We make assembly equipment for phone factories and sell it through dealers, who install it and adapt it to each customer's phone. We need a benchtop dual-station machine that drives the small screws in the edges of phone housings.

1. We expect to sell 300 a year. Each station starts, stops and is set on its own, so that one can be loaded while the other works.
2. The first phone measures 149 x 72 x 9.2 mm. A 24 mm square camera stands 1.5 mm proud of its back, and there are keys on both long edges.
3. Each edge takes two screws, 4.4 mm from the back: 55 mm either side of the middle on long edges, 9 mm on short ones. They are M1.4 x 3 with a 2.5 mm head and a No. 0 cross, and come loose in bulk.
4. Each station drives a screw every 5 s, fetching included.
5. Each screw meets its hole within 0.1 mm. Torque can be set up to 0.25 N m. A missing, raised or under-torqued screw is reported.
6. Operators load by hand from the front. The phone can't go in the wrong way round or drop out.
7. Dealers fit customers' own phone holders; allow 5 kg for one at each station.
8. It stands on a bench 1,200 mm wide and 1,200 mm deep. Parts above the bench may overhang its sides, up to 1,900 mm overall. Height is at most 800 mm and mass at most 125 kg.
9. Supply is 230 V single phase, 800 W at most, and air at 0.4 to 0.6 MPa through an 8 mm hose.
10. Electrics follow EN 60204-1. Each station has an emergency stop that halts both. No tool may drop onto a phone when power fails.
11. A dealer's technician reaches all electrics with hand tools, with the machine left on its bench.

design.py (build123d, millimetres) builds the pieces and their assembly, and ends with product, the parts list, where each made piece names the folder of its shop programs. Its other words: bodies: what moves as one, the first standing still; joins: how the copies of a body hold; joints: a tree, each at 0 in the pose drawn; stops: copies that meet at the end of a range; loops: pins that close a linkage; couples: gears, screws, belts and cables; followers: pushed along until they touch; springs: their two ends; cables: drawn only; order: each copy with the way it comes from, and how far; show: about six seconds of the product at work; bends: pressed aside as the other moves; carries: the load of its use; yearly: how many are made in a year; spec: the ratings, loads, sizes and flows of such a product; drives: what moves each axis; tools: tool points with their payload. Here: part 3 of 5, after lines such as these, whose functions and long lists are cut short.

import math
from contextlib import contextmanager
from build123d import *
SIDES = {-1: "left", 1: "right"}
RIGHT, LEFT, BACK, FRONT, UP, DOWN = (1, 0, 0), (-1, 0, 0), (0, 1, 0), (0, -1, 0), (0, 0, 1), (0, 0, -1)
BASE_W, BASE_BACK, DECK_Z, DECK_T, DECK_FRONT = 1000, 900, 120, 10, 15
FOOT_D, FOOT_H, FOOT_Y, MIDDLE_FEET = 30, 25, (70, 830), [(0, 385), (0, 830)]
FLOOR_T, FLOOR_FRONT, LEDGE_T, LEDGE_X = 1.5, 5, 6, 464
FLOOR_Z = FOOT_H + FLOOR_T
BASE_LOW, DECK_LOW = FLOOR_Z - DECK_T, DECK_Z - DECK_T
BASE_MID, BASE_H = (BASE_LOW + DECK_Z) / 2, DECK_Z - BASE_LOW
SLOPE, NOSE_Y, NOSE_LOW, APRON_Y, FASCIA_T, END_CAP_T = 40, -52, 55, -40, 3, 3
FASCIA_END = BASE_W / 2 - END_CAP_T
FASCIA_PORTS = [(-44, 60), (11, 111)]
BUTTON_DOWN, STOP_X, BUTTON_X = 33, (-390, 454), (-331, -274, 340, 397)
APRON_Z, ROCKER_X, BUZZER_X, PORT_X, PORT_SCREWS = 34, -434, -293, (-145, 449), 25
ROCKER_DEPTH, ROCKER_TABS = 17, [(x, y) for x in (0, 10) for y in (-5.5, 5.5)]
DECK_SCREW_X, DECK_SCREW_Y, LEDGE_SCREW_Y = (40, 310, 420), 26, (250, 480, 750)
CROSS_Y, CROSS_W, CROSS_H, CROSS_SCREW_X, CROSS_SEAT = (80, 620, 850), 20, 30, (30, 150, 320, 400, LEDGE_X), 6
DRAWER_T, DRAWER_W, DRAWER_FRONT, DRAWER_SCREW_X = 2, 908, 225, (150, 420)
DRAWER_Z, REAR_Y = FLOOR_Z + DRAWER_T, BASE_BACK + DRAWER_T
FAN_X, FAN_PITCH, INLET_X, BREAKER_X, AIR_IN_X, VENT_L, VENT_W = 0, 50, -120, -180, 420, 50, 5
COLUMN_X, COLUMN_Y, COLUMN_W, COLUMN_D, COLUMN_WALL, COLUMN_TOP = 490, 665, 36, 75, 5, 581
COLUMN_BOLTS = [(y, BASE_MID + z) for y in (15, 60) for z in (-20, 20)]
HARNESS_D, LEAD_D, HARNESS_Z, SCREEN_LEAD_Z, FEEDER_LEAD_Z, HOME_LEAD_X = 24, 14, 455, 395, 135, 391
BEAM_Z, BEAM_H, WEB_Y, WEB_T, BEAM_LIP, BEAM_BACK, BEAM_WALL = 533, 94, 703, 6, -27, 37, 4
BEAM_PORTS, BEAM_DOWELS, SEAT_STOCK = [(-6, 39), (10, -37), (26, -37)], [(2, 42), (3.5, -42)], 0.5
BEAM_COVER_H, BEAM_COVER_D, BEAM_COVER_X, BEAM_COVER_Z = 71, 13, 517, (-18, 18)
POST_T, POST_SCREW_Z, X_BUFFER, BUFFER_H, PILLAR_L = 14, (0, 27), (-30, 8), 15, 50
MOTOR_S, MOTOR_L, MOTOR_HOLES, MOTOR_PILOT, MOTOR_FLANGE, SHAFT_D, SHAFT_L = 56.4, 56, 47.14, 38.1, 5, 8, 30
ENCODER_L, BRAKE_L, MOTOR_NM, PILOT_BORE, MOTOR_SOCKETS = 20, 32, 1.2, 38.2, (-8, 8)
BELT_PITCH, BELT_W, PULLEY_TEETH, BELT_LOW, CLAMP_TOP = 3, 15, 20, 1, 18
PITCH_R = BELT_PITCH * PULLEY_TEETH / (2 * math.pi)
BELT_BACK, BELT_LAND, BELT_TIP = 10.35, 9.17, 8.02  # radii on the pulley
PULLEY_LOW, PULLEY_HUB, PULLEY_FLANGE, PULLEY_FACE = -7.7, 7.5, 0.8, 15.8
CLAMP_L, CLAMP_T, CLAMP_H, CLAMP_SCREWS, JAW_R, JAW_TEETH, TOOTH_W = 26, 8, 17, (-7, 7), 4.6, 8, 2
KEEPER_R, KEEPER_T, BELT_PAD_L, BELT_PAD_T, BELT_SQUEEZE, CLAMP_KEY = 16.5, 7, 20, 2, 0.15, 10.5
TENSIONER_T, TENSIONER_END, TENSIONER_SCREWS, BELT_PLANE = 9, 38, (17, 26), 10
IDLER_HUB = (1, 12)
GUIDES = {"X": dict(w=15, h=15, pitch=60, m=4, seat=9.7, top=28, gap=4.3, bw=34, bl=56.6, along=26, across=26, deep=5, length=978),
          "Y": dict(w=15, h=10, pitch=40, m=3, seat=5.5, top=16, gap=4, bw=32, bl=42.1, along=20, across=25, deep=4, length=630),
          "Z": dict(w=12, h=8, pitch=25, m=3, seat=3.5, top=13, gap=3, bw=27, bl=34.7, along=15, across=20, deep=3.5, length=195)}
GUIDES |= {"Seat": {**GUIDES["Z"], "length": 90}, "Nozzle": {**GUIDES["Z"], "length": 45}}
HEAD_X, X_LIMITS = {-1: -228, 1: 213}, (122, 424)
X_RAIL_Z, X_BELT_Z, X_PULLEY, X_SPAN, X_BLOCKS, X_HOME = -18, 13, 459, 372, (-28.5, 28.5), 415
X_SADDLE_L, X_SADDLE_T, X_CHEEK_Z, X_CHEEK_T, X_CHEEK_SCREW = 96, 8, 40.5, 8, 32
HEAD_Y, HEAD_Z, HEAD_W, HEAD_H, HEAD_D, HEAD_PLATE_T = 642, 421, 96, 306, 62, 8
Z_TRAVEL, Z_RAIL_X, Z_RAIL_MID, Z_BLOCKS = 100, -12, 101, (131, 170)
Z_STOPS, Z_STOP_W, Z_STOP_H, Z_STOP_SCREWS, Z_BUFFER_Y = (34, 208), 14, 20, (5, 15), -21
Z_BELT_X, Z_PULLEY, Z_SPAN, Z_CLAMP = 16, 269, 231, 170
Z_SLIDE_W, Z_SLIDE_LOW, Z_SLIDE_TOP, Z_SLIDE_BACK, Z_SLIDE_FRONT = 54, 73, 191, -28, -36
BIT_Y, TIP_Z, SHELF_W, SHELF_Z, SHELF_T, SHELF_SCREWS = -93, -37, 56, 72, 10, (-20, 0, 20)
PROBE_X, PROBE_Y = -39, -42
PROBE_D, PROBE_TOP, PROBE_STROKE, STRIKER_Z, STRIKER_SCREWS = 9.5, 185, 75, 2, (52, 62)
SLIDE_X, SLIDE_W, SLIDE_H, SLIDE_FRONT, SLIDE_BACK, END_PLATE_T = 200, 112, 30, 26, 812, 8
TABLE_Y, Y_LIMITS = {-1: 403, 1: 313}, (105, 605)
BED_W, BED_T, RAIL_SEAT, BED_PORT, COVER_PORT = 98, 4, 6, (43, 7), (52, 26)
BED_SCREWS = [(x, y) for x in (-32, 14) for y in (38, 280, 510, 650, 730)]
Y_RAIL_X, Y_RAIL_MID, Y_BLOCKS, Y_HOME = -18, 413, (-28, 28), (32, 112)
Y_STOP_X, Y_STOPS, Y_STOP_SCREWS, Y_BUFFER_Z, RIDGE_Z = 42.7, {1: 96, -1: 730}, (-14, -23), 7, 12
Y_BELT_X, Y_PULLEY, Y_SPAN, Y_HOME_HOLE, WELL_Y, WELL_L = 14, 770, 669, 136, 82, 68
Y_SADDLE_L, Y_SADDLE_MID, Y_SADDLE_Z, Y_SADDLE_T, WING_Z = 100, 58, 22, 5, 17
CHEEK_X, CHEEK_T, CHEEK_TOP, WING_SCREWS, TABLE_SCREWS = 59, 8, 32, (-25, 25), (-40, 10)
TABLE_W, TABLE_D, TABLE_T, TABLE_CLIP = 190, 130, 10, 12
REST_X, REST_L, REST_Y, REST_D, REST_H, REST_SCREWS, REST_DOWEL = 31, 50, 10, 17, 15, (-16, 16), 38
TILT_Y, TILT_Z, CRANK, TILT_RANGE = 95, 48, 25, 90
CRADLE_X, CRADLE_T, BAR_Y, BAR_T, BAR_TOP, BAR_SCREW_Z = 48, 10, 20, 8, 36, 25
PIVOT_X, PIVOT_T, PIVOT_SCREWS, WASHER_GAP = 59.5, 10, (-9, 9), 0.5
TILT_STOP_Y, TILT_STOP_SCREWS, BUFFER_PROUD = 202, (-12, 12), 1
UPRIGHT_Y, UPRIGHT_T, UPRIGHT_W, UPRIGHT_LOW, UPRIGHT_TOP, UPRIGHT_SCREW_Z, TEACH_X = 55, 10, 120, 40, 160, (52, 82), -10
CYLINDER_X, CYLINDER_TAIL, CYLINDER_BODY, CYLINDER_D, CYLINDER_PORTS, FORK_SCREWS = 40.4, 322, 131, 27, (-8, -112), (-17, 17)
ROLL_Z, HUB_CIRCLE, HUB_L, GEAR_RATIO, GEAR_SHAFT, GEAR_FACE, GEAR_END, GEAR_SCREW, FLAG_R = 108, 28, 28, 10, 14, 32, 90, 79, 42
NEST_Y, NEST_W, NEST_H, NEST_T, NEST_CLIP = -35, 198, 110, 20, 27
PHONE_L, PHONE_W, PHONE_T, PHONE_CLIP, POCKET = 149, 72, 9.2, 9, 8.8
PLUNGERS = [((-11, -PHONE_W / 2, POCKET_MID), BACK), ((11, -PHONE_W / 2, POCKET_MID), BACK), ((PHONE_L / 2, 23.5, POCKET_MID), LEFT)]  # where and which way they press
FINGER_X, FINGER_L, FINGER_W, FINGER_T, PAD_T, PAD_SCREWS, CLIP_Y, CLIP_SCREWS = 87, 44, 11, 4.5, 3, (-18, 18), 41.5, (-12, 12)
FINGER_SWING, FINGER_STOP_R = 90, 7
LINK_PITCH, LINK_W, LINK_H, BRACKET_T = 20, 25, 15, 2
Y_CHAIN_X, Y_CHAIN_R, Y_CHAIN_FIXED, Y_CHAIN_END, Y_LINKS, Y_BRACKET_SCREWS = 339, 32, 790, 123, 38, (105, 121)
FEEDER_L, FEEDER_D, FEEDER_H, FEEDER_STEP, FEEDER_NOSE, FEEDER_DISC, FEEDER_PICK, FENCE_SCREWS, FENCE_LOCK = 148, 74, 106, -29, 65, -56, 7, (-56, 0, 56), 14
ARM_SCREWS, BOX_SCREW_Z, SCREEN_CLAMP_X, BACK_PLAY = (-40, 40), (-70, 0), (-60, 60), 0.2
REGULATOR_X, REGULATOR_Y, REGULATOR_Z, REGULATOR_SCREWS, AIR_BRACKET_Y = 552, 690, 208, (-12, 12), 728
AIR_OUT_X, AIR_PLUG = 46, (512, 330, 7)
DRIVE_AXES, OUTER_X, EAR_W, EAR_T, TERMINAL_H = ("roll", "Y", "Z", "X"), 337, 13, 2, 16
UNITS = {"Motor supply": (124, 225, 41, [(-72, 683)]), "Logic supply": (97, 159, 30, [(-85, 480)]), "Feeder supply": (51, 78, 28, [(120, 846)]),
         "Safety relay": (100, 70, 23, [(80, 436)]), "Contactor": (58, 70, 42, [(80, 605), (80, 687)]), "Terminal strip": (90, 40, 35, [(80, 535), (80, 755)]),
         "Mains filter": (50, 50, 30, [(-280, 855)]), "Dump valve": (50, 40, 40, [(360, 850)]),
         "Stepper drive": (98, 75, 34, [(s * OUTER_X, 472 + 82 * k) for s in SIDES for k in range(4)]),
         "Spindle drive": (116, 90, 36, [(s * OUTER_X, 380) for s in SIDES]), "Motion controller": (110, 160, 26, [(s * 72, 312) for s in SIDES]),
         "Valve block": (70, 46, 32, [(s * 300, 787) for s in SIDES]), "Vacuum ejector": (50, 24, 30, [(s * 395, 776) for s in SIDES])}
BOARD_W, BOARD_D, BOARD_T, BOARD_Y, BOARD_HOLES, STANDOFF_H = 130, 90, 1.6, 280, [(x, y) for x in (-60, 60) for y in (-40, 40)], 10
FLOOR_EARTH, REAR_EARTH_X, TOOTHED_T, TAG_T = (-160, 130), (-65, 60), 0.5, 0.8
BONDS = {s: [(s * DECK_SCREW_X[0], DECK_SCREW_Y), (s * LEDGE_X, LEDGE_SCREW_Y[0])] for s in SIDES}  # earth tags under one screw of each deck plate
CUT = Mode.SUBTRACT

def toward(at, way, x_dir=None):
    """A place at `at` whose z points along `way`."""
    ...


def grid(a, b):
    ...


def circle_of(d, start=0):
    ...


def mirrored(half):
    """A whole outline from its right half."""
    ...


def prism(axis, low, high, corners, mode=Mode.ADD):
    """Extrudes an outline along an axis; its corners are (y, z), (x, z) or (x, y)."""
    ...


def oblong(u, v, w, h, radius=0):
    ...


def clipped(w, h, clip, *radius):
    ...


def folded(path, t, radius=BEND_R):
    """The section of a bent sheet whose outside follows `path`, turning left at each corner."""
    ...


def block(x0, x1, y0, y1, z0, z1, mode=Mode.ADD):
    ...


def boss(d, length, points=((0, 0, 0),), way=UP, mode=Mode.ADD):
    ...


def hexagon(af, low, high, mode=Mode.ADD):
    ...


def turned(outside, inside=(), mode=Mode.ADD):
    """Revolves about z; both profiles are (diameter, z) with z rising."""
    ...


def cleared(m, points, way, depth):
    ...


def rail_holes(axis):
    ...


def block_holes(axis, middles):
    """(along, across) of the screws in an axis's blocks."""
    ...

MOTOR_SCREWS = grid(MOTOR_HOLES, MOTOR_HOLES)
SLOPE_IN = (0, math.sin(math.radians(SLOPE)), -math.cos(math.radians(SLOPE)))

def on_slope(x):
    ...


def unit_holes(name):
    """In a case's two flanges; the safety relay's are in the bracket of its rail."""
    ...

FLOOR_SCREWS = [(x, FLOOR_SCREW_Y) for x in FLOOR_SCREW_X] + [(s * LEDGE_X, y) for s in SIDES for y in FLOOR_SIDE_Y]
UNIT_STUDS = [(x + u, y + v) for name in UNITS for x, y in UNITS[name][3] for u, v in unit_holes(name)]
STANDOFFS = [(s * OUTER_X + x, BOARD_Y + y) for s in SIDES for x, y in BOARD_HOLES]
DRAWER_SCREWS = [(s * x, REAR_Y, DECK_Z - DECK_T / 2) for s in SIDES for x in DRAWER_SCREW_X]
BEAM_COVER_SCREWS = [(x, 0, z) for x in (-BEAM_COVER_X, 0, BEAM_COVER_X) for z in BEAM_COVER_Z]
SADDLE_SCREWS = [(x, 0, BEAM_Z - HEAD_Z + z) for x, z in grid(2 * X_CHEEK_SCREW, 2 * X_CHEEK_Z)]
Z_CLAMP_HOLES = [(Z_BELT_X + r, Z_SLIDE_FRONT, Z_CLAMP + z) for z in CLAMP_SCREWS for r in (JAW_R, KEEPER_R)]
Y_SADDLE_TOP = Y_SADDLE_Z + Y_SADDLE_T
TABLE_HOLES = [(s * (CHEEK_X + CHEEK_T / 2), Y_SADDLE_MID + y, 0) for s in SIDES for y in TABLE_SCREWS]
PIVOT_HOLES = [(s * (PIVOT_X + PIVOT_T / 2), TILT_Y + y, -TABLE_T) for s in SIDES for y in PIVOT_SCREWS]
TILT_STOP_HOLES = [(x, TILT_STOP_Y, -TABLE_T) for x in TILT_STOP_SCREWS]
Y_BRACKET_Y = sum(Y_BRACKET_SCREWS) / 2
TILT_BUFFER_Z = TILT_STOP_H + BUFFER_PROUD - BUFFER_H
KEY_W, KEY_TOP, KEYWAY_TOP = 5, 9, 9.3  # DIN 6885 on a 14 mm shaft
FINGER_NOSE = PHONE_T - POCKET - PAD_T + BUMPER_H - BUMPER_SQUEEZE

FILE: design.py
def make_feeder():
    half = FEEDER_L / 2
    with BuildPart() as feeder:
        prism("Y", -FEEDER_D / 2, FEEDER_D / 2, [(-half, 0), (half, 0), (half, FEEDER_H, 2), (FEEDER_STEP, FEEDER_H, 1), (FEEDER_STEP, FEEDER_NOSE), (-half, FEEDER_NOSE, 1)])
        for s in SIDES:
            boss(4, 8, [(0, s * FEEDER_D / 2, FENCE_LOCK)], (0, -s, 0), CUT)
            block(-12.6, -11.4, s * FEEDER_D / 2, s * (FEEDER_D / 2 - 1), 0, FEEDER_H, CUT)  # seam of the side covers
        prism("Y", FEEDER_D / 2 - 1, FEEDER_D / 2, oblong(21, 93, 38, 15, 1), CUT)  # window over the brush's two screws
        boss(4, 4, [(x, FEEDER_D / 2, 93) for x in (7, 33)], FRONT, CUT)
    return feeder.part


def make_feeder_fittings():
    """Lid, front plates, rails, escapement disc, sensor and the covers' screws."""
    half, side = FEEDER_L / 2, FEEDER_D / 2 - 1
    with BuildPart() as bright:
        block(FEEDER_STEP - 1, half - 3, -side, side, FEEDER_H, FEEDER_H + 1)
        block(FEEDER_STEP - 1, FEEDER_STEP, -side, side, FEEDER_NOSE, FEEDER_H)
        block(-half - 1, FEEDER_STEP, -side, side, FEEDER_NOSE, FEEDER_NOSE + 1.5)
        block(-half - 1, -half, -side, side, 2, FEEDER_NOSE)
        block(FEEDER_STEP - 1, FEEDER_STEP, -8, 8, FEEDER_NOSE + 14, FEEDER_H - 8, CUT)
        boss(9, 1, [(-half, y, 42) for y in (-18, 18)], LEFT, CUT)
        block(-half - 1, -half, -11, 11, 49, FEEDER_NOSE, CUT)
        block(-half - 1, -half - 0.4, -side, side, 19.5, 20.5, CUT)  # seam of the front plates
        boss(22, 3, [(FEEDER_DISC, 0, FEEDER_NOSE + 1.5)])
        boss(1.6, 3, [(FEEDER_DISC + x, y, FEEDER_NOSE + 1.5) for x, y in grid(14, 14)], mode=CUT)
        for s in SIDES:
            block(FEEDER_DISC + 11.5, FEEDER_STEP, s * 0.8, s * 3, FEEDER_NOSE, FEEDER_NOSE + 4.5)
            block(2 - half, 10 - half, s * 26, s * 34, FEEDER_NOSE, FEEDER_NOSE + 8)
            heads = ((62, 97), (51, 82), (-16, 101), (-7, 85), (-16, 85), (-50, 60), (-68, 26), (-7, 24), (-16, 24), (51, 24), (69, 28))
            boss(5, 1, [(x, s * FEEDER_D / 2, z) for x, z in heads], (0, s, 0))
    return bright.part


def make_touch_screen():
    with BuildPart() as screen:
        prism("Y", -5, 0, oblong(0, 0, 204, 144, 4))
        chamfer(screen.faces().sort_by(Axis.Y)[0].edges(), 1.5)
        prism("Y", 0, 28, oblong(0, 0, 191, 137, 2))
        block(-98, 98, -5, -4.6, -50, 50, CUT)  # the overlay lies in a step of the bezel
        block(-78, 78, -5, -3, -43, 43, CUT)
        for x in SCREEN_CLAMP_X:
            for s in SIDES:
                block(x - 6.1, x + 6.1, 9.9, 18, s * 65, s * 70, CUT)
    return screen.part


def make_screen_glass():
    with BuildPart() as glass:
        block(-78, 78, -4.5, -3, -43, 43)
    return glass.part


def make_screen_clamp():
    with BuildPart() as clamp:
        block(-6, 6, 10, 18, 65, 77)
        boss(4, 8, [(0, 10, 72)], BACK, CUT)
    return clamp.part


def make_emergency_stop():
    with BuildPart() as stop:
        turned([(15, -32), (15, -14), (16, -14), (16, 0), (34, 0), (34, 6), (32, 18)])
        boss(28, 14, [(0, 0, 5)], mode=CUT)
        prism("X", -18, 18, oblong(0, 18, 22, 24, 5), CUT)  # the guard is open at the sides
    return stop.part


def make_stop_mushroom():
    with BuildPart() as mushroom:
        turned([(14, 5), (14, 11), (25, 12), (25, 22)])
        fillet(mushroom.edges().sort_by(Axis.Z)[-1], 4)
    return mushroom.part


def make_push_button():
    with BuildPart() as button:
        turned([(17, -28), (17, -14), (19, -14), (19, 0), (22, 0), (22, 0.8), (19.5, 2)])
        turned([(16.4, 1), (16.4, 2)], [(15.4, 1), (15.4, 2)], CUT)
    return button.part


def make_buzzer():
    with BuildPart() as buzzer:
        turned([(16, -20), (16, 0), (21, 0), (21, 6), (18, 8)])
        boss(3, 2, [(x, 0, 8) for x in (-5, 0, 5)], DOWN, CUT)
    return buzzer.part


def make_power_switch():
    with BuildPart() as switch:
        prism("Z", 0, 2, oblong(0, 0, 31, 25, 1))
        prism("Z", -ROCKER_DEPTH, 0, oblong(0, 0, 27.8, 21.8, 2.2))
        for x, y in ROCKER_TABS:  # 6.3 mm tabs, in insulated flag receptacles
            prism("Z", -ROCKER_DEPTH - 14, -ROCKER_DEPTH, oblong(x, y, 7.6, 4.5, 1))
        prism("Y", -4, 4, mirrored([(13.9, -10), (14.4, -FASCIA_T)]))  # catches
        for s in SIDES:
            block(s * 12, s * 13, -11, 11, -ROCKER_DEPTH, -1, CUT)
            block(s * 12, s * 14, -11, 11, -ROCKER_DEPTH, 1 - ROCKER_DEPTH, CUT)
        block(-10.5, 10.5, -8.5, 8.5, 0, 2, CUT)
    return switch.part


def make_power_rocker():
    with BuildPart() as rocker:
        prism("Y", -8.5, 8.5, [(-10.5, 0), (10.5, 0), (10.5, 6.5), (0, 3.5), (-10.5, 3)])
    return rocker.part


def make_port():
    with BuildPart() as port:
        prism("Z", -4, 0, oblong(0, 0, 31, 12.5, 1))
        prism("Z", -12, 6, mirrored([(7.5, -4.2, 2), (8.8, 4.2, 2)]))
        boss(1, 4, [(2.77 * (k - 4) / 2, 1.42 * (-1) ** k, 6) for k in range(9)], DOWN, CUT)
        boss(3, 4, [(s * PORT_SCREWS / 2, 0, 0) for s in SIDES], DOWN, CUT)
    return port.part


def make_mains_inlet():
    with BuildPart() as inlet:
        prism("Z", 0, 3, clipped(44, 34, 7, 2))
        prism("Z", -26, 0, oblong(0, 0, 27.2, 31.2, 2.2))
        prism("Z", -14, 3, mirrored([(12, -3), (12, 8), (7, 13)]), CUT)
        cleared(3, [(s * 18, 0, 0) for s in SIDES], UP, 3)
    return inlet.part


def make_breaker():
    with BuildPart() as breaker:
        prism("Z", -36, 0, oblong(0, 0, 22, 30, 1))
        turned([(12, 0), (12, 9), (6.5, 9), (6.5, 14)])
    return breaker.part


def make_air_plug():
    with BuildPart() as plug:
        turned([(14, 0), (14, 22), (12, 22), (12, 28), (9, 29), (9, 32), (12, 33), (12, 36), (10, 37), (10, 42)], [(8, 0), (8, 15), (6, 15), (6, 42)])
    return plug.part


def make_bulkhead():
    with BuildPart() as union:
        turned([(12, -20), (12, 10)])
        hexagon(14, 0, 5)
        turned([(6, -20), (6, -5), (8, -5), (8, 10)], mode=CUT)
    return union.part


def make_fan():
    with BuildPart() as fan:
        prism("Z", 0, 25, oblong(0, 0, 60, 60, 4))
        boss(57, 25, mode=CUT)
        boss(26, 25)
        with Locations((0, 0, 12)), PolarLocations(20.5, 7):
            Box(17.5, 1, 18, rotation=(35, 0, 0))
        boss(4, 10, [(x, y, 0) for x, y in grid(FAN_PITCH, FAN_PITCH)], mode=CUT)
    return fan.part


def make_regulator():
    with BuildPart() as regulator:
        prism("Y", -20, 20, oblong(17, 0, 74, 36, 4))
        turned([(34, 18), (34, 30), (28, 34), (28, 58), (24, 60)])
        boss(14, 14, [(40, 0, 18)])
        boss(8, 12, [(40, 0, 32)], DOWN, CUT)
        boss(8, 12, [(AIR_OUT_X, 20, 0)], FRONT, CUT)  # push-in ports for 8 mm tube
        boss(4, 8, [(30, 20, z) for z in REGULATOR_SCREWS], FRONT, CUT)
        boss(30, 7, [(0, 0, -18)], UP, CUT)
        boss(10, 8, [(0, -20, 0)], BACK, CUT)
    return regulator.part


def make_filter_bowl():
    with BuildPart() as bowl:
        turned([(5, -78), (5, -72), (10, -72), (10, -64), (22, -60), (30, -50), (30, -11)])
        turned([(18, -57), (26, -49), (26, -11)], mode=CUT)
    return bowl.part


def make_gauge():
    with BuildPart() as gauge:
        boss(26, 12, [(0, -20, 0)], FRONT)
        boss(21, 1.5, [(0, -32, 0)], BACK, CUT)
        boss(10, 6, [(0, -20, 0)], BACK)
    return gauge.part


def terminal_places(name):
    w, d = UNITS[name][:2]
    count = int(w // 8)
    return [((k - (count - 1) / 2) * 8, 5 - d / 2, TERMINAL_H) for k in range(count)]


def make_unit(name, ribs=0):
    """A case on two flanges, or with a clip for a top-hat rail. Each cable or tube has one socket on its front step"""
    w, d, h = UNITS[name][:3]
    with BuildPart() as unit:
        prism("Z", 0, h, oblong(0, 0, w, d, 1))
        block(-w / 2, w / 2, -d / 2, min(20 - d / 2, 0), TERMINAL_H, h, CUT)
        boss(6, 5, terminal_places(name), DOWN, CUT)
        if ribs:
            with Locations((0, 10, h)), GridLocations(w / (ribs + 1), 1, ribs, 1):
                Box(w / (ribs + 1) - 3, d - 28, 12, mode=CUT)
        if name == "Safety relay":
            prism("Z", 0, h, mirrored([(17.5, d / 2 - 2), (17.5, d / 2 - 1), (16, d / 2 - 1), (16, d / 2)]), CUT)
        else:
            prism("Z", 0, EAR_T, oblong(0, 0, w + 2 * EAR_W, d, 1))
            cleared(4, [(x, y, 0) for x, y in unit_holes(name)], UP, EAR_T)
    return unit.part


def make_relay_rail():
    y = UNITS["Safety relay"][1] / 2 - 2
    with BuildPart() as rail:  # EN 60715, 35 x 7.5, upright on an angle bracket
        prism("Z", 0, 25, mirrored([(12.5, y + 6.5), (12.5, y), (17.5, y), (17.5, y + 1), (13.5, y + 1), (13.5, y + 7.5)]))
        prism("X", -24, 24, folded([(y + 7.5, 25), (y + 7.5, 0), (y + 28, 0)], EAR_T))
        cleared(4, [(x, v, 0) for x, v in unit_holes("Safety relay")], UP, EAR_T)
    return rail.part


# ---------------------------------------------------------------- where each copy sits, in the order of assembly

PLACES, BODIES, ORDER, CHAINS = {}, {"frame": []}, [[]], {}
JOINS, JOINTS, COUPLES, LOOPS, STOPS, FOLLOWERS, BENDS, SPRINGS, DRIVES, TOOLS, CARRIES = ([] for _ in range(11))
WORLD = Location()
# Set screws, shoulder screws, and all screws and nuts on what moves go in with medium threadlocker.


def spot(frame, point=(0, 0, 0)):
    return [round(v, 3) for v in (frame * Pos(*point)).position]


def heading(frame, way):
    return [round(v, 6) for v in (frame * Pos(*way)).position - frame.position]


def copy_of(piece, place, body="frame"):
    PLACES.setdefault(piece, []).append(place)
    BODIES.setdefault(body, []).append(f"{piece}-{len(PLACES[piece])}")
    return BODIES[body][-1]


def step(names, source=None, travel=40, **how):
    ORDER[-1].append({"put": names, **({"from": list(source), "travel": travel} if source else {}), **how})
    return names


def put(piece, place, body="frame", source=None, travel=40, **how):
    return step([copy_of(piece, place, body)], source, travel, **how)[0]


def put_unit(pieces, place, body="frame", source=None, travel=40):
    return step([copy_of(piece, place, body) for piece in pieces], source, travel)


def put_along(piece, frame, points, way, body="frame", travel=15):
    """Copies that go in along `way` with their -z ahead: screws, nuts, studs, bushes."""
    out = tuple(-v for v in way)
    return step([copy_of(piece, frame * toward(p, out), body) for p in points], heading(frame, out), travel)


def screws(kind, m, length, frame, points, way, body="frame"):
    return put_along(f"{kind} screw M{m}x{length}", frame, points, way, body, length + 12)


@contextmanager
def aside(name, source, travel):
    """What is put inside is built on the bench and then goes in as one."""
    ORDER.append([])
    yield
    steps = ORDER.pop()
    ORDER[-1].append({"group": name, "steps": steps})
    step([f"@{name}"], source, travel)


def joint(name, kind, on, frame, at, axis, span=None, **more):
    JOINTS.append({"name": name, "type": kind, "on": on, "moves": name, "at": spot(frame, at), "axis": heading(frame, axis), **({"range": list(span)} if span else {}), **more})


def fit_earth(stud, sheet):
    up = heading(stud, UP)
    screws("Button", 4, 8, stud, [(0, 0, -sheet)], UP)
    for piece, z in (("Toothed washer", 0), ("Earth tag", TOOTHED_T), ("Earth nut", TOOTHED_T + TAG_T)):
        put(piece, stud * Pos(0, 0, z), source=up)

def fit_deck_screws(places, bonded):
    screws("Cap", 4, 12, WORLD, [(*p, DECK_LOW - LEDGE_T) for p in places if p != bonded], UP)
    seat = toward((*bonded, DECK_LOW - LEDGE_T), DOWN)
    for piece, z in (("Toothed washer", 0), ("Earth tag", TOOTHED_T)):
        put(piece, seat * Pos(0, 0, z), source=DOWN)
    screws("Cap", 4, 12, seat, [(0, 0, TOOTHED_T + TAG_T)], DOWN)


def fit_bushes(piece, wall, frame, points, way):  # their ribs give the press, and are drawn at the size of the hole
    JOINS.extend([bush, wall, "press"] for bush in put_along(piece, frame, points, way, travel=35))


def fit_base():
    put("Fascia", WORLD)
    for s, side in SIDES.items():
        put(f"{side.title()} end cap", Pos(s * FASCIA_END, 0, 0), source=(s, 0, 0))
        screws("Countersunk", 3, 10, WORLD, [(s * BASE_W / 2, y, z) for y, z in FASCIA_PORTS], (-s, 0, 0))
    slope_out = tuple(-v for v in SLOPE_IN)
    panel = [*[(["Emergency stop", "Stop mushroom"], 16, on_slope(x), slope_out) for x in STOP_X], *[(["Push button"], 19, on_slope(x), slope_out) for x in BUTTON_X],
             (["Buzzer"], 16, (BUZZER_X, APRON_Y, APRON_Z), FRONT)]
    for pieces, thread, at, out in panel:
        put_unit(pieces, toward(at, out), source=out)
        way_in = [[0, 22, 0], [0, 0, 25], [0, 70, 0]] if out == FRONT else [[round(34 * v, 3) for v in SLOPE_IN], [0, 70, 0]]
        put(f"Panel nut M{thread}", toward(at, out) * toward((0, 0, -FASCIA_T), DOWN), path=way_in)
    switch, _ = put_unit(["Power switch", "Power rocker"], toward((ROCKER_X, APRON_Y, APRON_Z), FRONT), source=FRONT)
    JOINS.append([switch, "Fascia-1", "snap"])
    for x in PORT_X:
        put("Port", toward((x, APRON_Y + FASCIA_T, APRON_Z), FRONT), path=[[0, 10, 0], [0, 0, 20], [0, 70, 0]])
        screws("Button", 3, 6, WORLD, [(x + s * PORT_SCREWS / 2, APRON_Y, APRON_Z) for s in SIDES], BACK)
    for s, side in SIDES.items():
        for plank in ("inner", "outer"):
            put(f"{side.title()} {plank} deck", Pos(0, 0, DECK_Z), source=UP)
        fit_deck_screws([(s * x, DECK_SCREW_Y) for x in DECK_SCREW_X], BONDS[s][0])
        with aside(f"side rail {side}", (s, 0, 0), 40):
            rail = put("Side rail", Pos(s * COLUMN_X, 0, BASE_MID) * Rot(0, 90 - 90 * s, 0))
            fit_bushes("Harness bush", rail, WORLD, [(s * (COLUMN_X - 6), COLUMN_Y + COLUMN_D / 2, BASE_MID)], (s, 0, 0))
        fit_deck_screws([(s * LEDGE_X, y) for y in LEDGE_SCREW_Y], BONDS[s][1])
    for y in CROSS_Y:
        put("Cross member", Pos(0, y, DECK_LOW - CROSS_H / 2), path=[[0, 0, -8], [0, BASE_BACK + CROSS_W - y, 0]])
        screws("Cap", 4, 30, WORLD, [(s * x, y, DECK_LOW - CROSS_H + CROSS_SEAT) for s in SIDES for x in CROSS_SCREW_X], UP)
    feet = [(s * LEDGE_X, y) for s in SIDES for y in FOOT_Y]
    put_along("Foot washer", WORLD, [(*p, FLOOR_Z) for p in feet], UP)
    put_along("Foot", WORLD, [(*p, FOOT_H) for p in feet], UP, travel=40)
    for x, y in feet:
        put("Nut M8", Pos(x, y, FLOOR_Z + LEDGE_T), path=[[0, 0, 20], [-math.copysign(40, x), 0, 0], [0, 0, -80]])


def fit_floor():
    with aside("floor", DOWN, 60):
        floor = put("Floor", Pos(0, 0, FOOT_H))
        JOINS.extend([stud, floor, "press"] for stud in step([copy_of("Stud M6", toward((*p, FLOOR_Z), DOWN)) for p in MIDDLE_FEET], UP))
        put_along("Middle foot", WORLD, [(*p, FOOT_H) for p in MIDDLE_FEET], UP, travel=20)
        fit_earth(Pos(*FLOOR_EARTH, FLOOR_Z), FLOOR_T)
    screws("Button", 4, 8, WORLD, [(x, y, FOOT_H) for x, y in FLOOR_SCREWS], UP)


def fit_drawer():
    rear = Pos(0, REAR_Y, BASE_MID)
    with aside("drawer", BACK, REAR_Y - DRAWER_FRONT + 20):
        drawer = put("Drawer", WORLD)
        for piece, places in (("Stud M4", UNIT_STUDS), ("Standoff", STANDOFFS)):  # flush with the underside
            JOINS.extend([stud, drawer, "press"] for stud in step([copy_of(piece, Pos(x, y, FLOOR_Z)) for x, y in places], DOWN))
        rail = put("Relay rail", Pos(*UNITS["Safety relay"][3][0], DRAWER_Z), source=UP)
        step([copy_of(name, Pos(x, y, DRAWER_Z)) for name in UNITS for x, y in UNITS[name][3]], UP)
        JOINS.append(["Safety relay-1", rail, "clamp"])
        put_along("Nut M4", WORLD, [(x, y, DRAWER_Z + EAR_T) for x, y in UNIT_STUDS], DOWN, travel=60)
        step([copy_of("Interface board", Pos(s * OUTER_X, BOARD_Y, FLOOR_Z + STANDOFF_H)) for s in SIDES], UP)
        screws("Button", 3, 6, WORLD, [(x, y, FLOOR_Z + STANDOFF_H + BOARD_T) for x, y in STANDOFFS], DOWN)
        put("Fan", rear * toward((FAN_X, -DRAWER_T, 0), FRONT), source=UP, travel=90)
        screws("Button", 4, 8, rear, [(FAN_X + x, 0, z) for x, z in grid(FAN_PITCH, FAN_PITCH)], FRONT)
        put("Mains inlet", rear * toward((INLET_X, 0, 0), BACK), source=BACK)
        screws("Button", 3, 10, rear, [(INLET_X + s * 18, 3, 0) for s in SIDES], FRONT)
        put_along("Nut M3", rear, [(INLET_X + s * 18, -DRAWER_T, 0) for s in SIDES], BACK, travel=40)
        for x in REAR_EARTH_X:
            fit_earth(rear * toward((x, -DRAWER_T, 0), FRONT), DRAWER_T)
        put("Breaker", rear * toward((BREAKER_X, -DRAWER_T, 0), BACK), source=FRONT)
        put_along("Panel nut M12", rear, [(BREAKER_X, 0, 0)], FRONT, travel=20)
        put_along("Air bulkhead", rear, [(AIR_IN_X, 0, 0)], FRONT, travel=30)
        put_along("Panel nut M12", rear, [(AIR_IN_X, -DRAWER_T, 0)], BACK, travel=40)
    screws("Button", 4, 8, WORLD, DRAWER_SCREWS, FRONT)


def fit_rail(axis, frame, fixed, blocks):
    """blocks: (body, place along the rail); they slide on from the nearer end."""
    size = GUIDES[axis]
    put(f"{axis} rail", frame, fixed, heading(frame, UP), 60)
    runner = {"X": "X block", "Y": "Y block"}.get(axis, "Z block")
    screws("Cap", size["m"], 16 if axis == "X" else 10, frame, [(x, 0, size["seat"]) for x in rail_holes(axis)], DOWN, fixed)
    for body, x in sorted(blocks, key=lambda b: abs(b[1])):
        put(runner, frame * Pos(x, 0, 0), body, heading(frame, RIGHT if x > 0 else LEFT), size["length"] / 2 - abs(x) + size["bl"])


def fit_motor(frame, fixed, turning, braked=False, sockets=0):
    name = "Z motor" if braked else "Motor"
    parts = [copy_of(name, frame, fixed), copy_of(f"{name} rotor", frame, turning), copy_of(f"{name} encoder", frame * Pos(0, 0, -MOTOR_L - BRAKE_L * braked) * Rot(0, 0, sockets), fixed)]
    return parts + [copy_of("Z motor brake", frame * Pos(0, 0, -MOTOR_L), fixed)] if braked else parts


def fit_belt_drive(name, fixed, frame, span, flange):
    """frame: on the pulley's axis under the belt, x toward the idler. flange: how far below it the motor sits."""
    axis, up, down = name[0], heading(frame, UP), heading(frame, DOWN)
    rotor, wheel, sunk = f"{name} rotor", f"{name} idler", name[0] == "Y"
    with aside(f"{name} motor", down, 120):
        motor = step(fit_motor(frame * Pos(0, 0, -flange), fixed, rotor, axis == "Z"))
        pulley = put("Pulley", frame * Pos(0, 0, PULLEY_LOW), rotor, up)
        screws("Set", 4, 4, frame, [(0, 7.5, PULLEY_LOW + PULLEY_HUB / 2)], FRONT, rotor)
        screws("Set", 4, 4, frame, [(8, 0, PULLEY_LOW + PULLEY_HUB / 2)], LEFT, rotor)
    screws("Cap", 4, 10 if axis == "X" else 12, frame, [(x, y, -flange - MOTOR_FLANGE) for x, y in MOTOR_SCREWS], UP, fixed)
    end, low = frame * Pos(span, 0, 0), -flange if sunk else -BELT_PLANE
    with aside(f"{name} tensioner", up, 60):
        put("Tensioner", end * Pos(0, 0, low), fixed)
        kind, out = ("Set", 0) if axis == "Z" else ("Hex", 2)  # in the beam and in the deck's well only a spanner has room
        screws(kind, 4, 10 + out, end, [(TENSIONER_END + out, 0, low + TENSIONER_T / 2)], LEFT, fixed)
    screws("Cap", 4, 16, end, [(u, 0, low + TENSIONER_T) for u in TENSIONER_SCREWS], DOWN, fixed)
    put("Long idler sleeve" if sunk else "Idler sleeve", end * Pos(0, 0, low + TENSIONER_T), fixed, up)
    idler, _ = step([copy_of("Idler", end, wheel), copy_of("Idler hub", end * Pos(0, 0, IDLER_HUB[0]), fixed)], up)
    screws("Button", 5, 25 if sunk else 20, end, [(0, 0, IDLER_HUB[1])], DOWN, fixed)
    belt = put(f"{axis} belt", frame, fixed, in_place="threaded")
    joint(rotor, "hinge", fixed, frame, (0, 0, -flange), UP)
    joint(wheel, "hinge", fixed, end, (0, 0, BELT_W / 2), UP)
    COUPLES.append({"follows": wheel, "drive": rotor, "between": [idler, pulley], "belt": belt})
    pull = MOTOR_NM * 1000 / PITCH_R
    DRIVES.append({"joint": name, "by": motor[:2], "rated": round(pull / 2), "peak": int(pull), "speed": 400 if axis == "Z" else 700, "brake": axis == "Z"})
    return pulley, belt


def fit_jaw(name, drive, frame, along, side, axis):
    """The clamp on one run of the belt, `along` from the pulley; axis: the way in which the slide counts."""
    place, down = frame * Pos(along, 0, CLAMP_TOP) * Rot(0, 0, 90 - 90 * side), heading(frame, DOWN)
    jaw = put("Belt jaw", place, name, down)
    put("Belt keeper", place, name, down)
    put("Belt pad", place * Pos(0, BELT_BACK - BELT_SQUEEZE, 0), name, down)
    turn = -side * Vector(*heading(frame, RIGHT)).dot(Vector(axis)) * math.degrees(1 / PITCH_R)
    COUPLES.insert(0, {"follows": f"{name} rotor", "drive": name, "ratio": round(turn, 3), "between": [drive[0], jaw], "belt": drive[1]})


def tighten_jaw(name):
    screws("Set", 4, 8, PLACES["Belt pad"][-1], [(0, BELT_PAD_T + 8, CLAMP_KEY - CLAMP_TOP)], FRONT, name)


def chain_pins(links, radius, end):
    """The pins of a chain that lies flat, turns up and back, and ends above x = end."""
    def on_track(s):
        t = min(max(s - bend, 0) / radius, math.pi)
        return min(s, bend) + radius * math.sin(t) - max(s - bend - math.pi * radius, 0), radius * (1 - math.cos(t))

    bend = (links * LINK_PITCH - math.pi * radius + end) / 2
    for _ in range(6):
        s, pins = 0, [(0, 0)]
        for _ in range(links):
            s += LINK_PITCH
            for _ in range(4):
                s += LINK_PITCH - math.dist(pins[-1], on_track(s))
            pins.append(on_track(s))
        bend += (end - pins[-1][0]) / 2
    return pins, [math.degrees(math.atan2(abs(b[1] - a[1]), b[0] - a[0])) for a, b in zip(pins, pins[1:])]


def fit_chain(name, frame, links, radius, end, shortest, sign):
    """Every link that leaves the floor within the slide's range is a body on a hinge. sign: how the end moves with the slide."""
    pins, angles = chain_pins(links, radius, end)
    first = sum(a < 1e-6 for a in chain_pins(links, radius, shortest)[1])
    bodies = ["frame"] * first + [f"{name} link {k}" for k in range(first, links - 1)] + [name]
    places = [frame * Pos(x, 0, z) * Rot(0, -a, 0) for (x, z), a in zip(pins, angles)]
    last = put("Chain anchor", places[0], source=UP, travel=20)
    screws("Button", 3, 6, places[0], [(LINK_PITCH / 2, y, 1.5 - LINK_H / 2) for y in (-4.5, 4.5)], DOWN)
    for k in range(1, links):
        before, last = last, put("Chain link" if k < links - 1 else "Chain end", places[k], bodies[k], in_place="opened")
        if k < first:
            JOINS.append([last, before, "linked"])
    joint(bodies[-2], "hinge", name, places[-1], (0, 0, 0), BACK, (-1, 1))  # the play of the locking end bracket
    for k in range(links - 2, first, -1):
        bent = angles[k] - angles[k - 1]
        joint(bodies[k - 1], "hinge", bodies[k], places[k], (0, 0, 0), BACK, (round(-1 - bent, 1), round(45 - bent, 1)), limp=True)
    screws("Button", 3, 8, places[-1], [(LINK_PITCH / 2, y, LINK_H / 2 - 1.5) for y in (-4.5, 4.5)], UP, name)
    put_along("Nut M3", places[-1], [(LINK_PITCH / 2, y, LINK_H / 2 + BRACKET_T) for y in (-4.5, 4.5)], DOWN, name)
    LOOPS.append({"between": [bodies[first], "frame"], "at": spot(places[first]), "axis": heading(frame, BACK)})
    CHAINS[name] = dict(links=links, radius=radius, end=end, sign=sign, first=first, bodies=bodies, places=places, angles=angles)


BEAM = Pos(0, WEB_Y, BEAM_Z)
SLIDE = {s: Pos(s * SLIDE_X, 0, DECK_Z) for s in SIDES}
TABLE = {s: SLIDE[s] * Pos(0, TABLE_Y[s], CHEEK_TOP + TABLE_T) for s in SIDES}
HEAD = {s: Pos(HEAD_X[s], HEAD_Y, HEAD_Z) for s in SIDES}
OUTWARD = {s: Rot(0, 0, 90 - 90 * s) for s in SIDES}
Y_PIECE = {-1: (-63, -128, 146), 1: (-4, -134, 100)}


def fit_y_slide(s):
    name, slide = f"Y {SIDES[s]}", SLIDE[s]
    middle = TABLE_Y[s] + Y_SADDLE_MID
    saddle, loop = slide * Pos(0, middle, 0), slide * toward((Y_BELT_X, Y_PULLEY, BED_T), UP, FRONT)
    joint(name, "slide", "frame", saddle, (Y_RAIL_X, 0, RAIL_SEAT + 8), BACK, [y - TABLE_Y[s] for y in Y_LIMITS])
    put("Y bed", slide, source=UP)
    screws("Countersunk", 4, 12, slide, [(x, y, BED_T) for x, y in BED_SCREWS], DOWN)
    fit_rail("Y", slide * toward((Y_RAIL_X, Y_RAIL_MID, RAIL_SEAT), UP, BACK), "frame", [(name, middle - Y_RAIL_MID + y) for y in Y_BLOCKS])
    for stop in [slide * Pos(k * Y_STOP_X, y, RIDGE_Z) * OUTWARD[way] for k in SIDES for way, y in Y_STOPS.items()]:
        put("Y stop", stop, source=UP)
        screws("Cap", 4, 12, stop, [(0, y, 5) for y in Y_STOP_SCREWS], DOWN)
        put_along("Buffer", stop, [(0, 0, Y_BUFFER_Z)], FRONT)
    put("Home sensor", slide * toward((*Y_HOME, BED_T), UP, BACK), source=UP)
    screws("Cap", 3, 6, slide, [(*Y_HOME, BED_T + 2.5)], DOWN)
    drive = fit_belt_drive(name, "frame", loop, Y_SPAN, BED_T + DECK_T)
    with aside(f"{name} saddle", UP, 40):
        carrier = put("Y saddle", saddle, name)
        for strip in step([copy_of("Glide strip", saddle * Pos(k * 40, 0, Y_SADDLE_TOP), name) for k in SIDES], UP):  # they carry the cover, which sags 0.5
            JOINS.append([strip, carrier, "glue"])
        fit_jaw(name, drive, loop, Y_PULLEY - middle, 1, BACK)
        screws("Countersunk", 3, 12, saddle, [(Y_BELT_X + r, y, Y_SADDLE_TOP) for y in CLAMP_SCREWS for r in (JAW_R, KEEPER_R)], DOWN, name)
    screws("Countersunk", 3, 8, saddle, [(Y_RAIL_X + b, a, Y_SADDLE_TOP) for a, b in block_holes("Y", Y_BLOCKS)], DOWN, name)
    tighten_jaw(name)
    ends = [slide * Pos(0, SLIDE_FRONT, 0), slide * Pos(0, SLIDE_BACK, 0) * Rot(0, 0, 180)]
    for end in ends:
        put("Y end plate", end, source=UP)
        screws("Countersunk", 4, 16, end, [(k * BED_PORT[0], -END_PLATE_T, BED_PORT[1]) for k in SIDES], BACK)
    put("Y cover", slide, source=UP)
    for end in ends:
        screws("Countersunk", 3, 16, end, [(k * COVER_PORT[0], -END_PLATE_T, COVER_PORT[1]) for k in SIDES], BACK)
    for k in SIDES:
        cheek = saddle * OUTWARD[k] * Pos(CHEEK_X, 0, 0)
        put("Y cheek", cheek, name, UP)
        screws("Countersunk", 4, 16, cheek, [(CHEEK_T, y, WING_Z) for y in WING_SCREWS], LEFT, name)


def fit_fixture(s):
    side, table = SIDES[s], TABLE[s]
    carriage, tilt, barrel, piston = (f"{part} {side}" for part in ("Y", "tilt", "cylinder", "piston"))
    with aside(f"table {side}", UP, 60):
        plate = put("Table", table, carriage)
        step([copy_of("Pivot bracket", table * Pos(0, TILT_Y, 0) * OUTWARD[k] * Pos(PIVOT_X, 0, 0), carriage) for k in SIDES], UP)
        post = put("Tilt stop", table * Pos(0, TILT_STOP_Y, 0), carriage, UP)
        screws("Countersunk", 4, 20, table, PIVOT_HOLES + TILT_STOP_HOLES, UP, carriage)
        for dowel in put_along("Dowel 6x16", table, [(k * REST_DOWEL, REST_Y - 3, -8) for k in SIDES], DOWN, carriage):
            JOINS.append([dowel, plate, "press"])
    screws("Countersunk", 4, 20, table, TABLE_HOLES, DOWN, carriage)
    rests = step([copy_of("Rest block", table * Pos(k * REST_X, REST_Y + REST_D / 2, 0), carriage) for k in SIDES], UP)
    screws("Cap", 4, 16, table, [(k * REST_X + x, REST_Y + REST_D / 2, REST_H - 7) for k in SIDES for x in REST_SCREWS], DOWN, carriage)
    put("Buffer washer", table * Pos(0, BAR_Y + 2, 0), carriage, UP)
    buffers = put_along("Buffer", table, [(0, BAR_Y + 2, BUFFER_PROUD), (0, TILT_STOP_Y, TILT_BUFFER_Z)], DOWN, carriage, 25)
    put("Table chain bracket", table * Pos(0, Y_BRACKET_Y, 0) * OUTWARD[s], carriage, UP)
    screws("Button", 4, 8, table, [(s * (TABLE_W / 2 - 7), y, BRACKET_T) for y in Y_BRACKET_SCREWS], DOWN, carriage)
    crank = (CYLINDER_X, TILT_Y + CRANK, TILT_Z - CRANK)
    cylinder = table * toward((CYLINDER_X, CYLINDER_TAIL - CYLINDER_BODY, crank[2]), FRONT)
    fork = put("Cylinder fork", table * Pos(CYLINDER_X, CYLINDER_TAIL, 0), carriage, UP)
    screws("Countersunk", 4, 12, table, [(CYLINDER_X, CYLINDER_TAIL + y, 5) for y in FORK_SCREWS], DOWN, carriage)
    with aside(barrel, UP, 60):
        ram = step([copy_of("Cylinder", cylinder, barrel), copy_of("Piston rod", cylinder, piston), copy_of("Reed switches", cylinder, barrel)])
        put("Rod nut", cylinder * Pos(0, 0, 31), piston, FRONT)
        put("Rod end", table * Pos(*crank), piston, FRONT)
        step([copy_of("Throttle", cylinder * toward((0, CYLINDER_D / 2, z), BACK, UP), barrel) for z in CYLINDER_PORTS], UP)
    JOINS.append([put("Dowel 8x32", cylinder * toward((-16, 0, -CYLINDER_BODY), RIGHT), carriage, RIGHT), fork, "press"])
    with aside(f"cradle {side}", UP, 120):
        bar = put("Cradle bar", table * Pos(0, BAR_Y, 0), tilt)
        for k in SIDES:
            cheek = put("Cradle cheek", table * Pos(k * (CRADLE_X + CRADLE_T / 2) - CRADLE_T / 2, 0, 0), tilt, BACK)
            JOINS.append([*put_along("Tilt bush", table, [(k * (CRADLE_X + CRADLE_T), TILT_Y, TILT_Z)], (-k, 0, 0), tilt), cheek, "press"])
        screws("Cap", 5, 16, table, [(k * (CRADLE_X + CRADLE_T / 2), BAR_Y, BAR_SCREW_Z) for k in SIDES], BACK, tilt)
        upright = put("Upright", table * Pos(0, UPRIGHT_Y, 0), tilt, UP, 80)
        screws("Cap", 5, 20, table, [(k * (CRADLE_X + CRADLE_T / 2), UPRIGHT_Y, z) for k in SIDES for z in UPRIGHT_SCREW_Z], BACK, tilt)
    for k, piece in zip(SIDES, ("Tilt shim", "Tilt wave washer")):  # the wave washer keeps the cradle against the shim
        put(piece, table * toward((k * PIVOT_X, TILT_Y, TILT_Z), (-k, 0, 0)), carriage, BACK, 50)
    put("Tilt shaft", table * toward((0, TILT_Y, TILT_Z), RIGHT), carriage, (-s, 0, 0), 140)
    screws("Set", 4, 8, table, [(k * (PIVOT_X + PIVOT_T / 2), TILT_Y, TILT_Z + 11.98) for k in SIDES], DOWN, carriage)
    put("Crank washer", table * toward((CRADLE_X, *crank[1:]), LEFT), tilt, UP, 80)
    put_along("Crank pin", table, [(CYLINDER_X - 6, *crank[1:])], RIGHT, tilt, 28)
    if s < 0:  # the point that the heads are taught from
        screws("Cap", 3, 10, table, [(TEACH_X, UPRIGHT_Y + UPRIGHT_T / 2, UPRIGHT_TOP + 4)], DOWN, tilt)
    clear = {"after": {carriage: -LINK_PITCH * 4}}  # the nest tilts in front of the nozzle
    joint(tilt, "hinge", carriage, table, (0, TILT_Y, TILT_Z), LEFT, (0, TILT_RANGE), **clear)
    joint(barrel, "hinge", carriage, cylinder, (0, 0, -CYLINDER_BODY), RIGHT, (-1, 5), **clear)
    joint(piston, "slide", barrel, cylinder, (0, 0, 0), UP, (0, 2 * CRANK), **clear)
    LOOPS.append({"between": [piston, tilt], "at": spot(table, crank), "axis": RIGHT})
    STOPS.extend([{"joint": tilt, "at": 0, "between": [bar, rests[0]]}, {"joint": tilt, "at": TILT_RANGE, "between": [upright, post]}])
    BENDS.extend([[buffers[0], bar], [buffers[1], upright]])
    DRIVES.append({"joint": piston, "by": ram[:2], "rated": 157, "peak": 188, "speed": 70})  # 20 bore at 5 and 6 bar
    TOOLS.append({"on": plate, "at": spot(table, (0, TABLE_D / 2, 0)), "payload_kg": 5})
    CARRIES.append({"on": [plate], "newtons": 50})


def fit_nest(s):
    side, table = SIDES[s], TABLE[s]
    tilt, roll, rotor = f"tilt {side}", f"roll {side}", f"roll {side} rotor"
    axle, nest = table * toward((0, NEST_Y, ROLL_Z), BACK, LEFT), table * toward((0, NEST_Y, ROLL_Z), FRONT)
    put("Roll sensor", axle * Pos(0, -FLAG_R, PILLAR_L + 1), tilt, FRONT, 30)  # it sees the steel pillar on the nest's back once a turn
    for z, way in ((GEAR_END, UP), (GEAR_END + UPRIGHT_T, DOWN)):
        put_along("Panel nut M8", axle, [(0, -FLAG_R, z)], way, tilt, 45)
    _, output, pinion = step([copy_of("Gearbox", axle, tilt), copy_of("Gearbox output", axle, roll), copy_of("Gearbox input", axle, rotor)], FRONT)
    flange = table * toward((0, UPRIGHT_Y + UPRIGHT_T, ROLL_Z), FRONT)
    motor = step(fit_motor(flange, tilt, rotor, sockets=180), BACK)
    screws("Cap", 4, 25, flange, [(x, y, -MOTOR_FLANGE) for x, y in MOTOR_SCREWS], UP, tilt)
    screws("Set", 4, 6, axle, [(0, 9.5, GEAR_SCREW)], FRONT, rotor)
    put("Roll hub", axle, roll, FRONT)
    screws("Set", 5, 10, axle, [(KEY_TOP + 10, 0, HUB_L / 2)], LEFT, roll)
    screws("Set", 5, 10, axle, [(0, GEAR_SHAFT / 2 + 9.98, HUB_L / 2)], FRONT, roll)
    with aside(f"nest {side}", FRONT, 70):
        frame = put("Nest", nest, roll)
        put_along("Pillar", nest, [(0, -FLAG_R, 0)], UP, roll)
        for at, way in PLUNGERS:
            put_unit(["Ball plunger", "Plunger ball"], nest * toward(at, way), roll, heading(nest, -Vector(way)))
    screws("Countersunk", 4, 20, nest, [(x, y, NEST_T - POCKET) for x, y in circle_of(HUB_CIRCLE, 45)], DOWN, roll)
    put("Edge clip", nest * Pos(0, CLIP_Y, NEST_T), roll, FRONT)
    screws("Button", 3, 10, nest, [(x, CLIP_Y, NEST_T + PAD_T) for x in CLIP_SCREWS], DOWN, roll)
    put("Phone", nest * Pos(0, 0, NEST_T - POCKET), roll, FRONT)
    for k in SIDES:
        finger, pad = f"{SIDES[k]} finger {side}", nest * Pos(k * FINGER_X, 0, NEST_T) * OUTWARD[-k]
        seat, shut = put("Finger pad", pad, roll, FRONT), pad * Pos(0, 0, PAD_T)
        screws("Countersunk", 3, 10, pad, [(0, y, PAD_T) for y in PAD_SCREWS], DOWN, roll)
        with aside(finger, FRONT, 40):
            lever = put("Finger", shut, finger)
            pin = put("Dowel 3x6", shut * Pos(FINGER_STOP_R, 0, -2), finger, BACK)
            JOINS.extend([[pin, lever, "press"], [put("Bumper", shut * Pos(FINGER_L - 5, 0, FINGER_NOSE), finger, BACK), lever, "glue"]])
        washer = put("Wave washer", shut * Pos(0, 0, FINGER_T), roll, FRONT)
        put_along("Finger pin", shut, [(0, 0, FINGER_T + WASHER_GAP)], DOWN, roll, 25)  # its shoulder passes the pad and seats on the nest
        joint(finger, "hinge", roll, shut, (0, 0, 2), DOWN, (0, FINGER_SWING), holds_by=[washer, lever])
        STOPS.extend({"joint": finger, "at": at, "between": [pin, seat]} for at in (0, FINGER_SWING))
    joint(roll, "hinge", tilt, axle, (0, 0, GEAR_FACE), UP, (-180, 180))
    joint(rotor, "hinge", tilt, axle, (0, 0, GEAR_END + UPRIGHT_T), UP)
    COUPLES.append({"follows": rotor, "drive": roll, "ratio": GEAR_RATIO, "between": [pinion, output], "unit": True})
    peak = MOTOR_NM * GEAR_RATIO * 0.95
    DRIVES.append({"joint": roll, "by": motor[:2], "rated": round(peak / 2, 1), "peak": int(peak), "speed": 360})
    CARRIES.append({"on": [frame], "newtons": 20})


def fit_column(s):
    post = Pos(s * COLUMN_X, COLUMN_Y, 0)
    name = put(f"{SIDES[s].title()} column", post, source=(s, 0, 0))
    put_along("Cap screw M8x20", post, [(s * COLUMN_WALL, y, z) for y, z in COLUMN_BOLTS], (-s, 0, 0), travel=60)
    put_along("Nut M8", post, [(-s * 6, y, z) for y, z in COLUMN_BOLTS], (s, 0, 0), travel=30)
    fit_bushes("Harness bush", name, post, [(s * COLUMN_W / 2, COLUMN_D, HARNESS_Z)], FRONT)
    put_along("Cable gland", post, [(s * COLUMN_W / 2, COLUMN_D, z) for z in (SCREEN_LEAD_Z, FEEDER_LEAD_Z)], FRONT)


def fit_gantry():
    """The beam's dowels go into the left column, and the right column goes onto them."""
    fit_column(-1)
    with aside("beam", RIGHT, 40):
        beam = put("Beam", BEAM)
        for s in SIDES:
            JOINS.extend([dowel, beam, "press"] for dowel in put_along("Dowel 4x16", BEAM, [(s * (COLUMN_X - 11), y, z) for y, z in BEAM_DOWELS], (-s, 0, 0)))
        for y, way in ((0, BACK), (BEAM_BACK, FRONT)):
            fit_bushes("Lead bush", beam, BEAM, [(s * HOME_LEAD_X, y, X_BELT_Z) for s in SIDES], way)
        fit_rail("X", BEAM * toward((0, 0, X_RAIL_Z), FRONT), "frame", [(f"X {SIDES[s]}", HEAD_X[s] + x) for s in SIDES for x in X_BLOCKS])
    for s, side in SIDES.items():
        if s > 0:
            fit_column(s)
        put_along("Cap screw M6x20", BEAM, [(s * (COLUMN_X + COLUMN_WALL), y, z) for y, z in BEAM_PORTS], (-s, 0, 0), travel=60)
        cap = put("Column cap", Pos(s * (COLUMN_X + COLUMN_W / 2), COLUMN_Y + COLUMN_D / 2, COLUMN_TOP), source=UP)
        JOINS.append([cap, f"{side.title()} column-1", "glue"])
        put_along("End buffer", BEAM, [(s * COLUMN_X, *X_BUFFER)], (s, 0, 0))
    put("Middle post", BEAM, source=FRONT, travel=50)
    screws("Cap", 4, 35, BEAM, [(0, COLUMN_Y - WEB_Y + 8, z) for z in POST_SCREW_Z], BACK)
    for s, side in SIDES.items():
        name, loop = f"X {side}", BEAM * toward((s * X_PULLEY, -BELT_PLANE, X_BELT_Z), FRONT, (-s, 0, 0))
        saddle = BEAM * Pos(HEAD_X[s], -GUIDES["X"]["top"], 0)
        joint(name, "slide", "frame", BEAM, (HEAD_X[s], -10, X_RAIL_Z), RIGHT, sorted(s * x - HEAD_X[s] for x in X_LIMITS))
        put("Home sensor", BEAM * toward((s * X_HOME, 0, X_BELT_Z + JAW_R), FRONT, (s, 0, 0)), source=FRONT)
        screws("Cap", 3, 6, BEAM, [(s * X_HOME, -2.5, X_BELT_Z + JAW_R)], BACK)
        drive = fit_belt_drive(name, "frame", loop, X_SPAN, BELT_PLANE + WEB_T)
        put_along("Pillar", BEAM, [(s * POST_T / 2, *X_BUFFER)], (-s, 0, 0))  # stops the head before its chain can reach the other one
        put_along("End buffer", BEAM, [(s * (POST_T / 2 + PILLAR_L), *X_BUFFER)], (-s, 0, 0))
        with aside(f"{name} saddle", FRONT, 50):
            carrier = put("X saddle", saddle, name)
            dowels = put_along("Dowel 4x16", HEAD[s], [(0, 2 * HEAD_PLATE_T + 0.5, BEAM_Z - HEAD_Z + k * X_CHEEK_Z) for k in SIDES], BACK, name)
            JOINS.extend([dowel, carrier, "press"] for dowel in dowels)
            fit_jaw(name, drive, loop, X_PULLEY - abs(HEAD_X[s]), -s, RIGHT)
            screws("Countersunk", 3, 16, saddle, [(x, -X_SADDLE_T, X_BELT_Z + r) for x in CLAMP_SCREWS for r in (JAW_R, KEEPER_R)], BACK, name)
        screws("Countersunk", 4, 12, saddle, [(a, -X_SADDLE_T, X_RAIL_Z + b) for a, b in block_holes("X", X_BLOCKS)], BACK, name)
        tighten_jaw(name)
    cover = Pos(0, COLUMN_Y - BEAM_COVER_D, BEAM_Z)
    put("Beam cover", cover, source=FRONT)
    screws("Button", 4, 20, cover, BEAM_COVER_SCREWS, BACK)


def fit_z_axis(s):
    side, head = SIDES[s], HEAD[s]
    carriage, name, feeler = (f"{part} {side}" for part in ("X", "Z", "probe"))
    loop, probe = head * toward((Z_BELT_X, -BELT_PLANE, Z_PULLEY), FRONT, DOWN), head * Pos(PROBE_X, PROBE_Y, TIP_Z)
    joint(name, "slide", carriage, head, (Z_RAIL_X, -6, Z_CLAMP), UP, (-Z_TRAVEL, 0))
    put("Head plate", head, carriage, FRONT)
    screws("Cap", 4, 16, head, SADDLE_SCREWS, BACK, carriage)
    fit_rail("Z", head * toward((Z_RAIL_X, 0, Z_RAIL_MID), FRONT, UP), carriage, [(name, z - Z_RAIL_MID) for z in Z_BLOCKS])
    for piece, low, way in zip(("Probe bracket", "Z stop"), Z_STOPS, (1, -1)):
        arm = head * Pos(PROBE_X, 0, low + Z_STOP_H * (way < 0)) * Rot(0, 90 - 90 * way, 0)
        put(piece, arm, carriage, FRONT)
        screws("Cap", 4, 16, arm, [(0, HEAD_PLATE_T, z) for z in Z_STOP_SCREWS], FRONT, carriage)
        put_along("End buffer", arm, [(0, Z_BUFFER_Y, Z_STOP_H)], DOWN, carriage)
    step([copy_of("Probe", probe, carriage), copy_of("Probe plunger", probe, feeler)], path=[[0, 0, -120], [0, -100, 0], [0, 0, 500]])
    screws("Set", 4, 6, head, [(PROBE_X, PROBE_Y - PROBE_D / 2 - 5.98, Z_STOPS[0] + Z_STOP_H / 2)], BACK, carriage)
    joint(feeler, "slide", carriage, probe, (0, 0, 100), DOWN, (0, PROBE_STROKE))
    put("Home sensor", head * toward((Z_BELT_X + JAW_R, 0, Z_CLAMP), FRONT, UP), carriage, FRONT)
    screws("Cap", 3, 6, head, [(Z_BELT_X + JAW_R, -2.5, Z_CLAMP)], BACK, carriage)
    drive = fit_belt_drive(name, carriage, loop, Z_SPAN, BELT_PLANE + HEAD_PLATE_T)
    with aside(f"{name} slide", FRONT, 50):
        slide = put("Z slide", head, name)
        fit_jaw(name, drive, loop, Z_PULLEY - Z_CLAMP, 1, UP)
        screws("Countersunk", 3, 16, head, Z_CLAMP_HOLES, BACK, name)
    screws("Cap", 3, 20, head, [(Z_RAIL_X + b, Z_SLIDE_FRONT + 6, a) for a, b in block_holes("Z", Z_BLOCKS)], BACK, name)
    tighten_jaw(name)
    TOOLS.insert(0, {"on": slide, "at": spot(head, (0, BIT_Y, TIP_Z)), "payload_kg": 2})
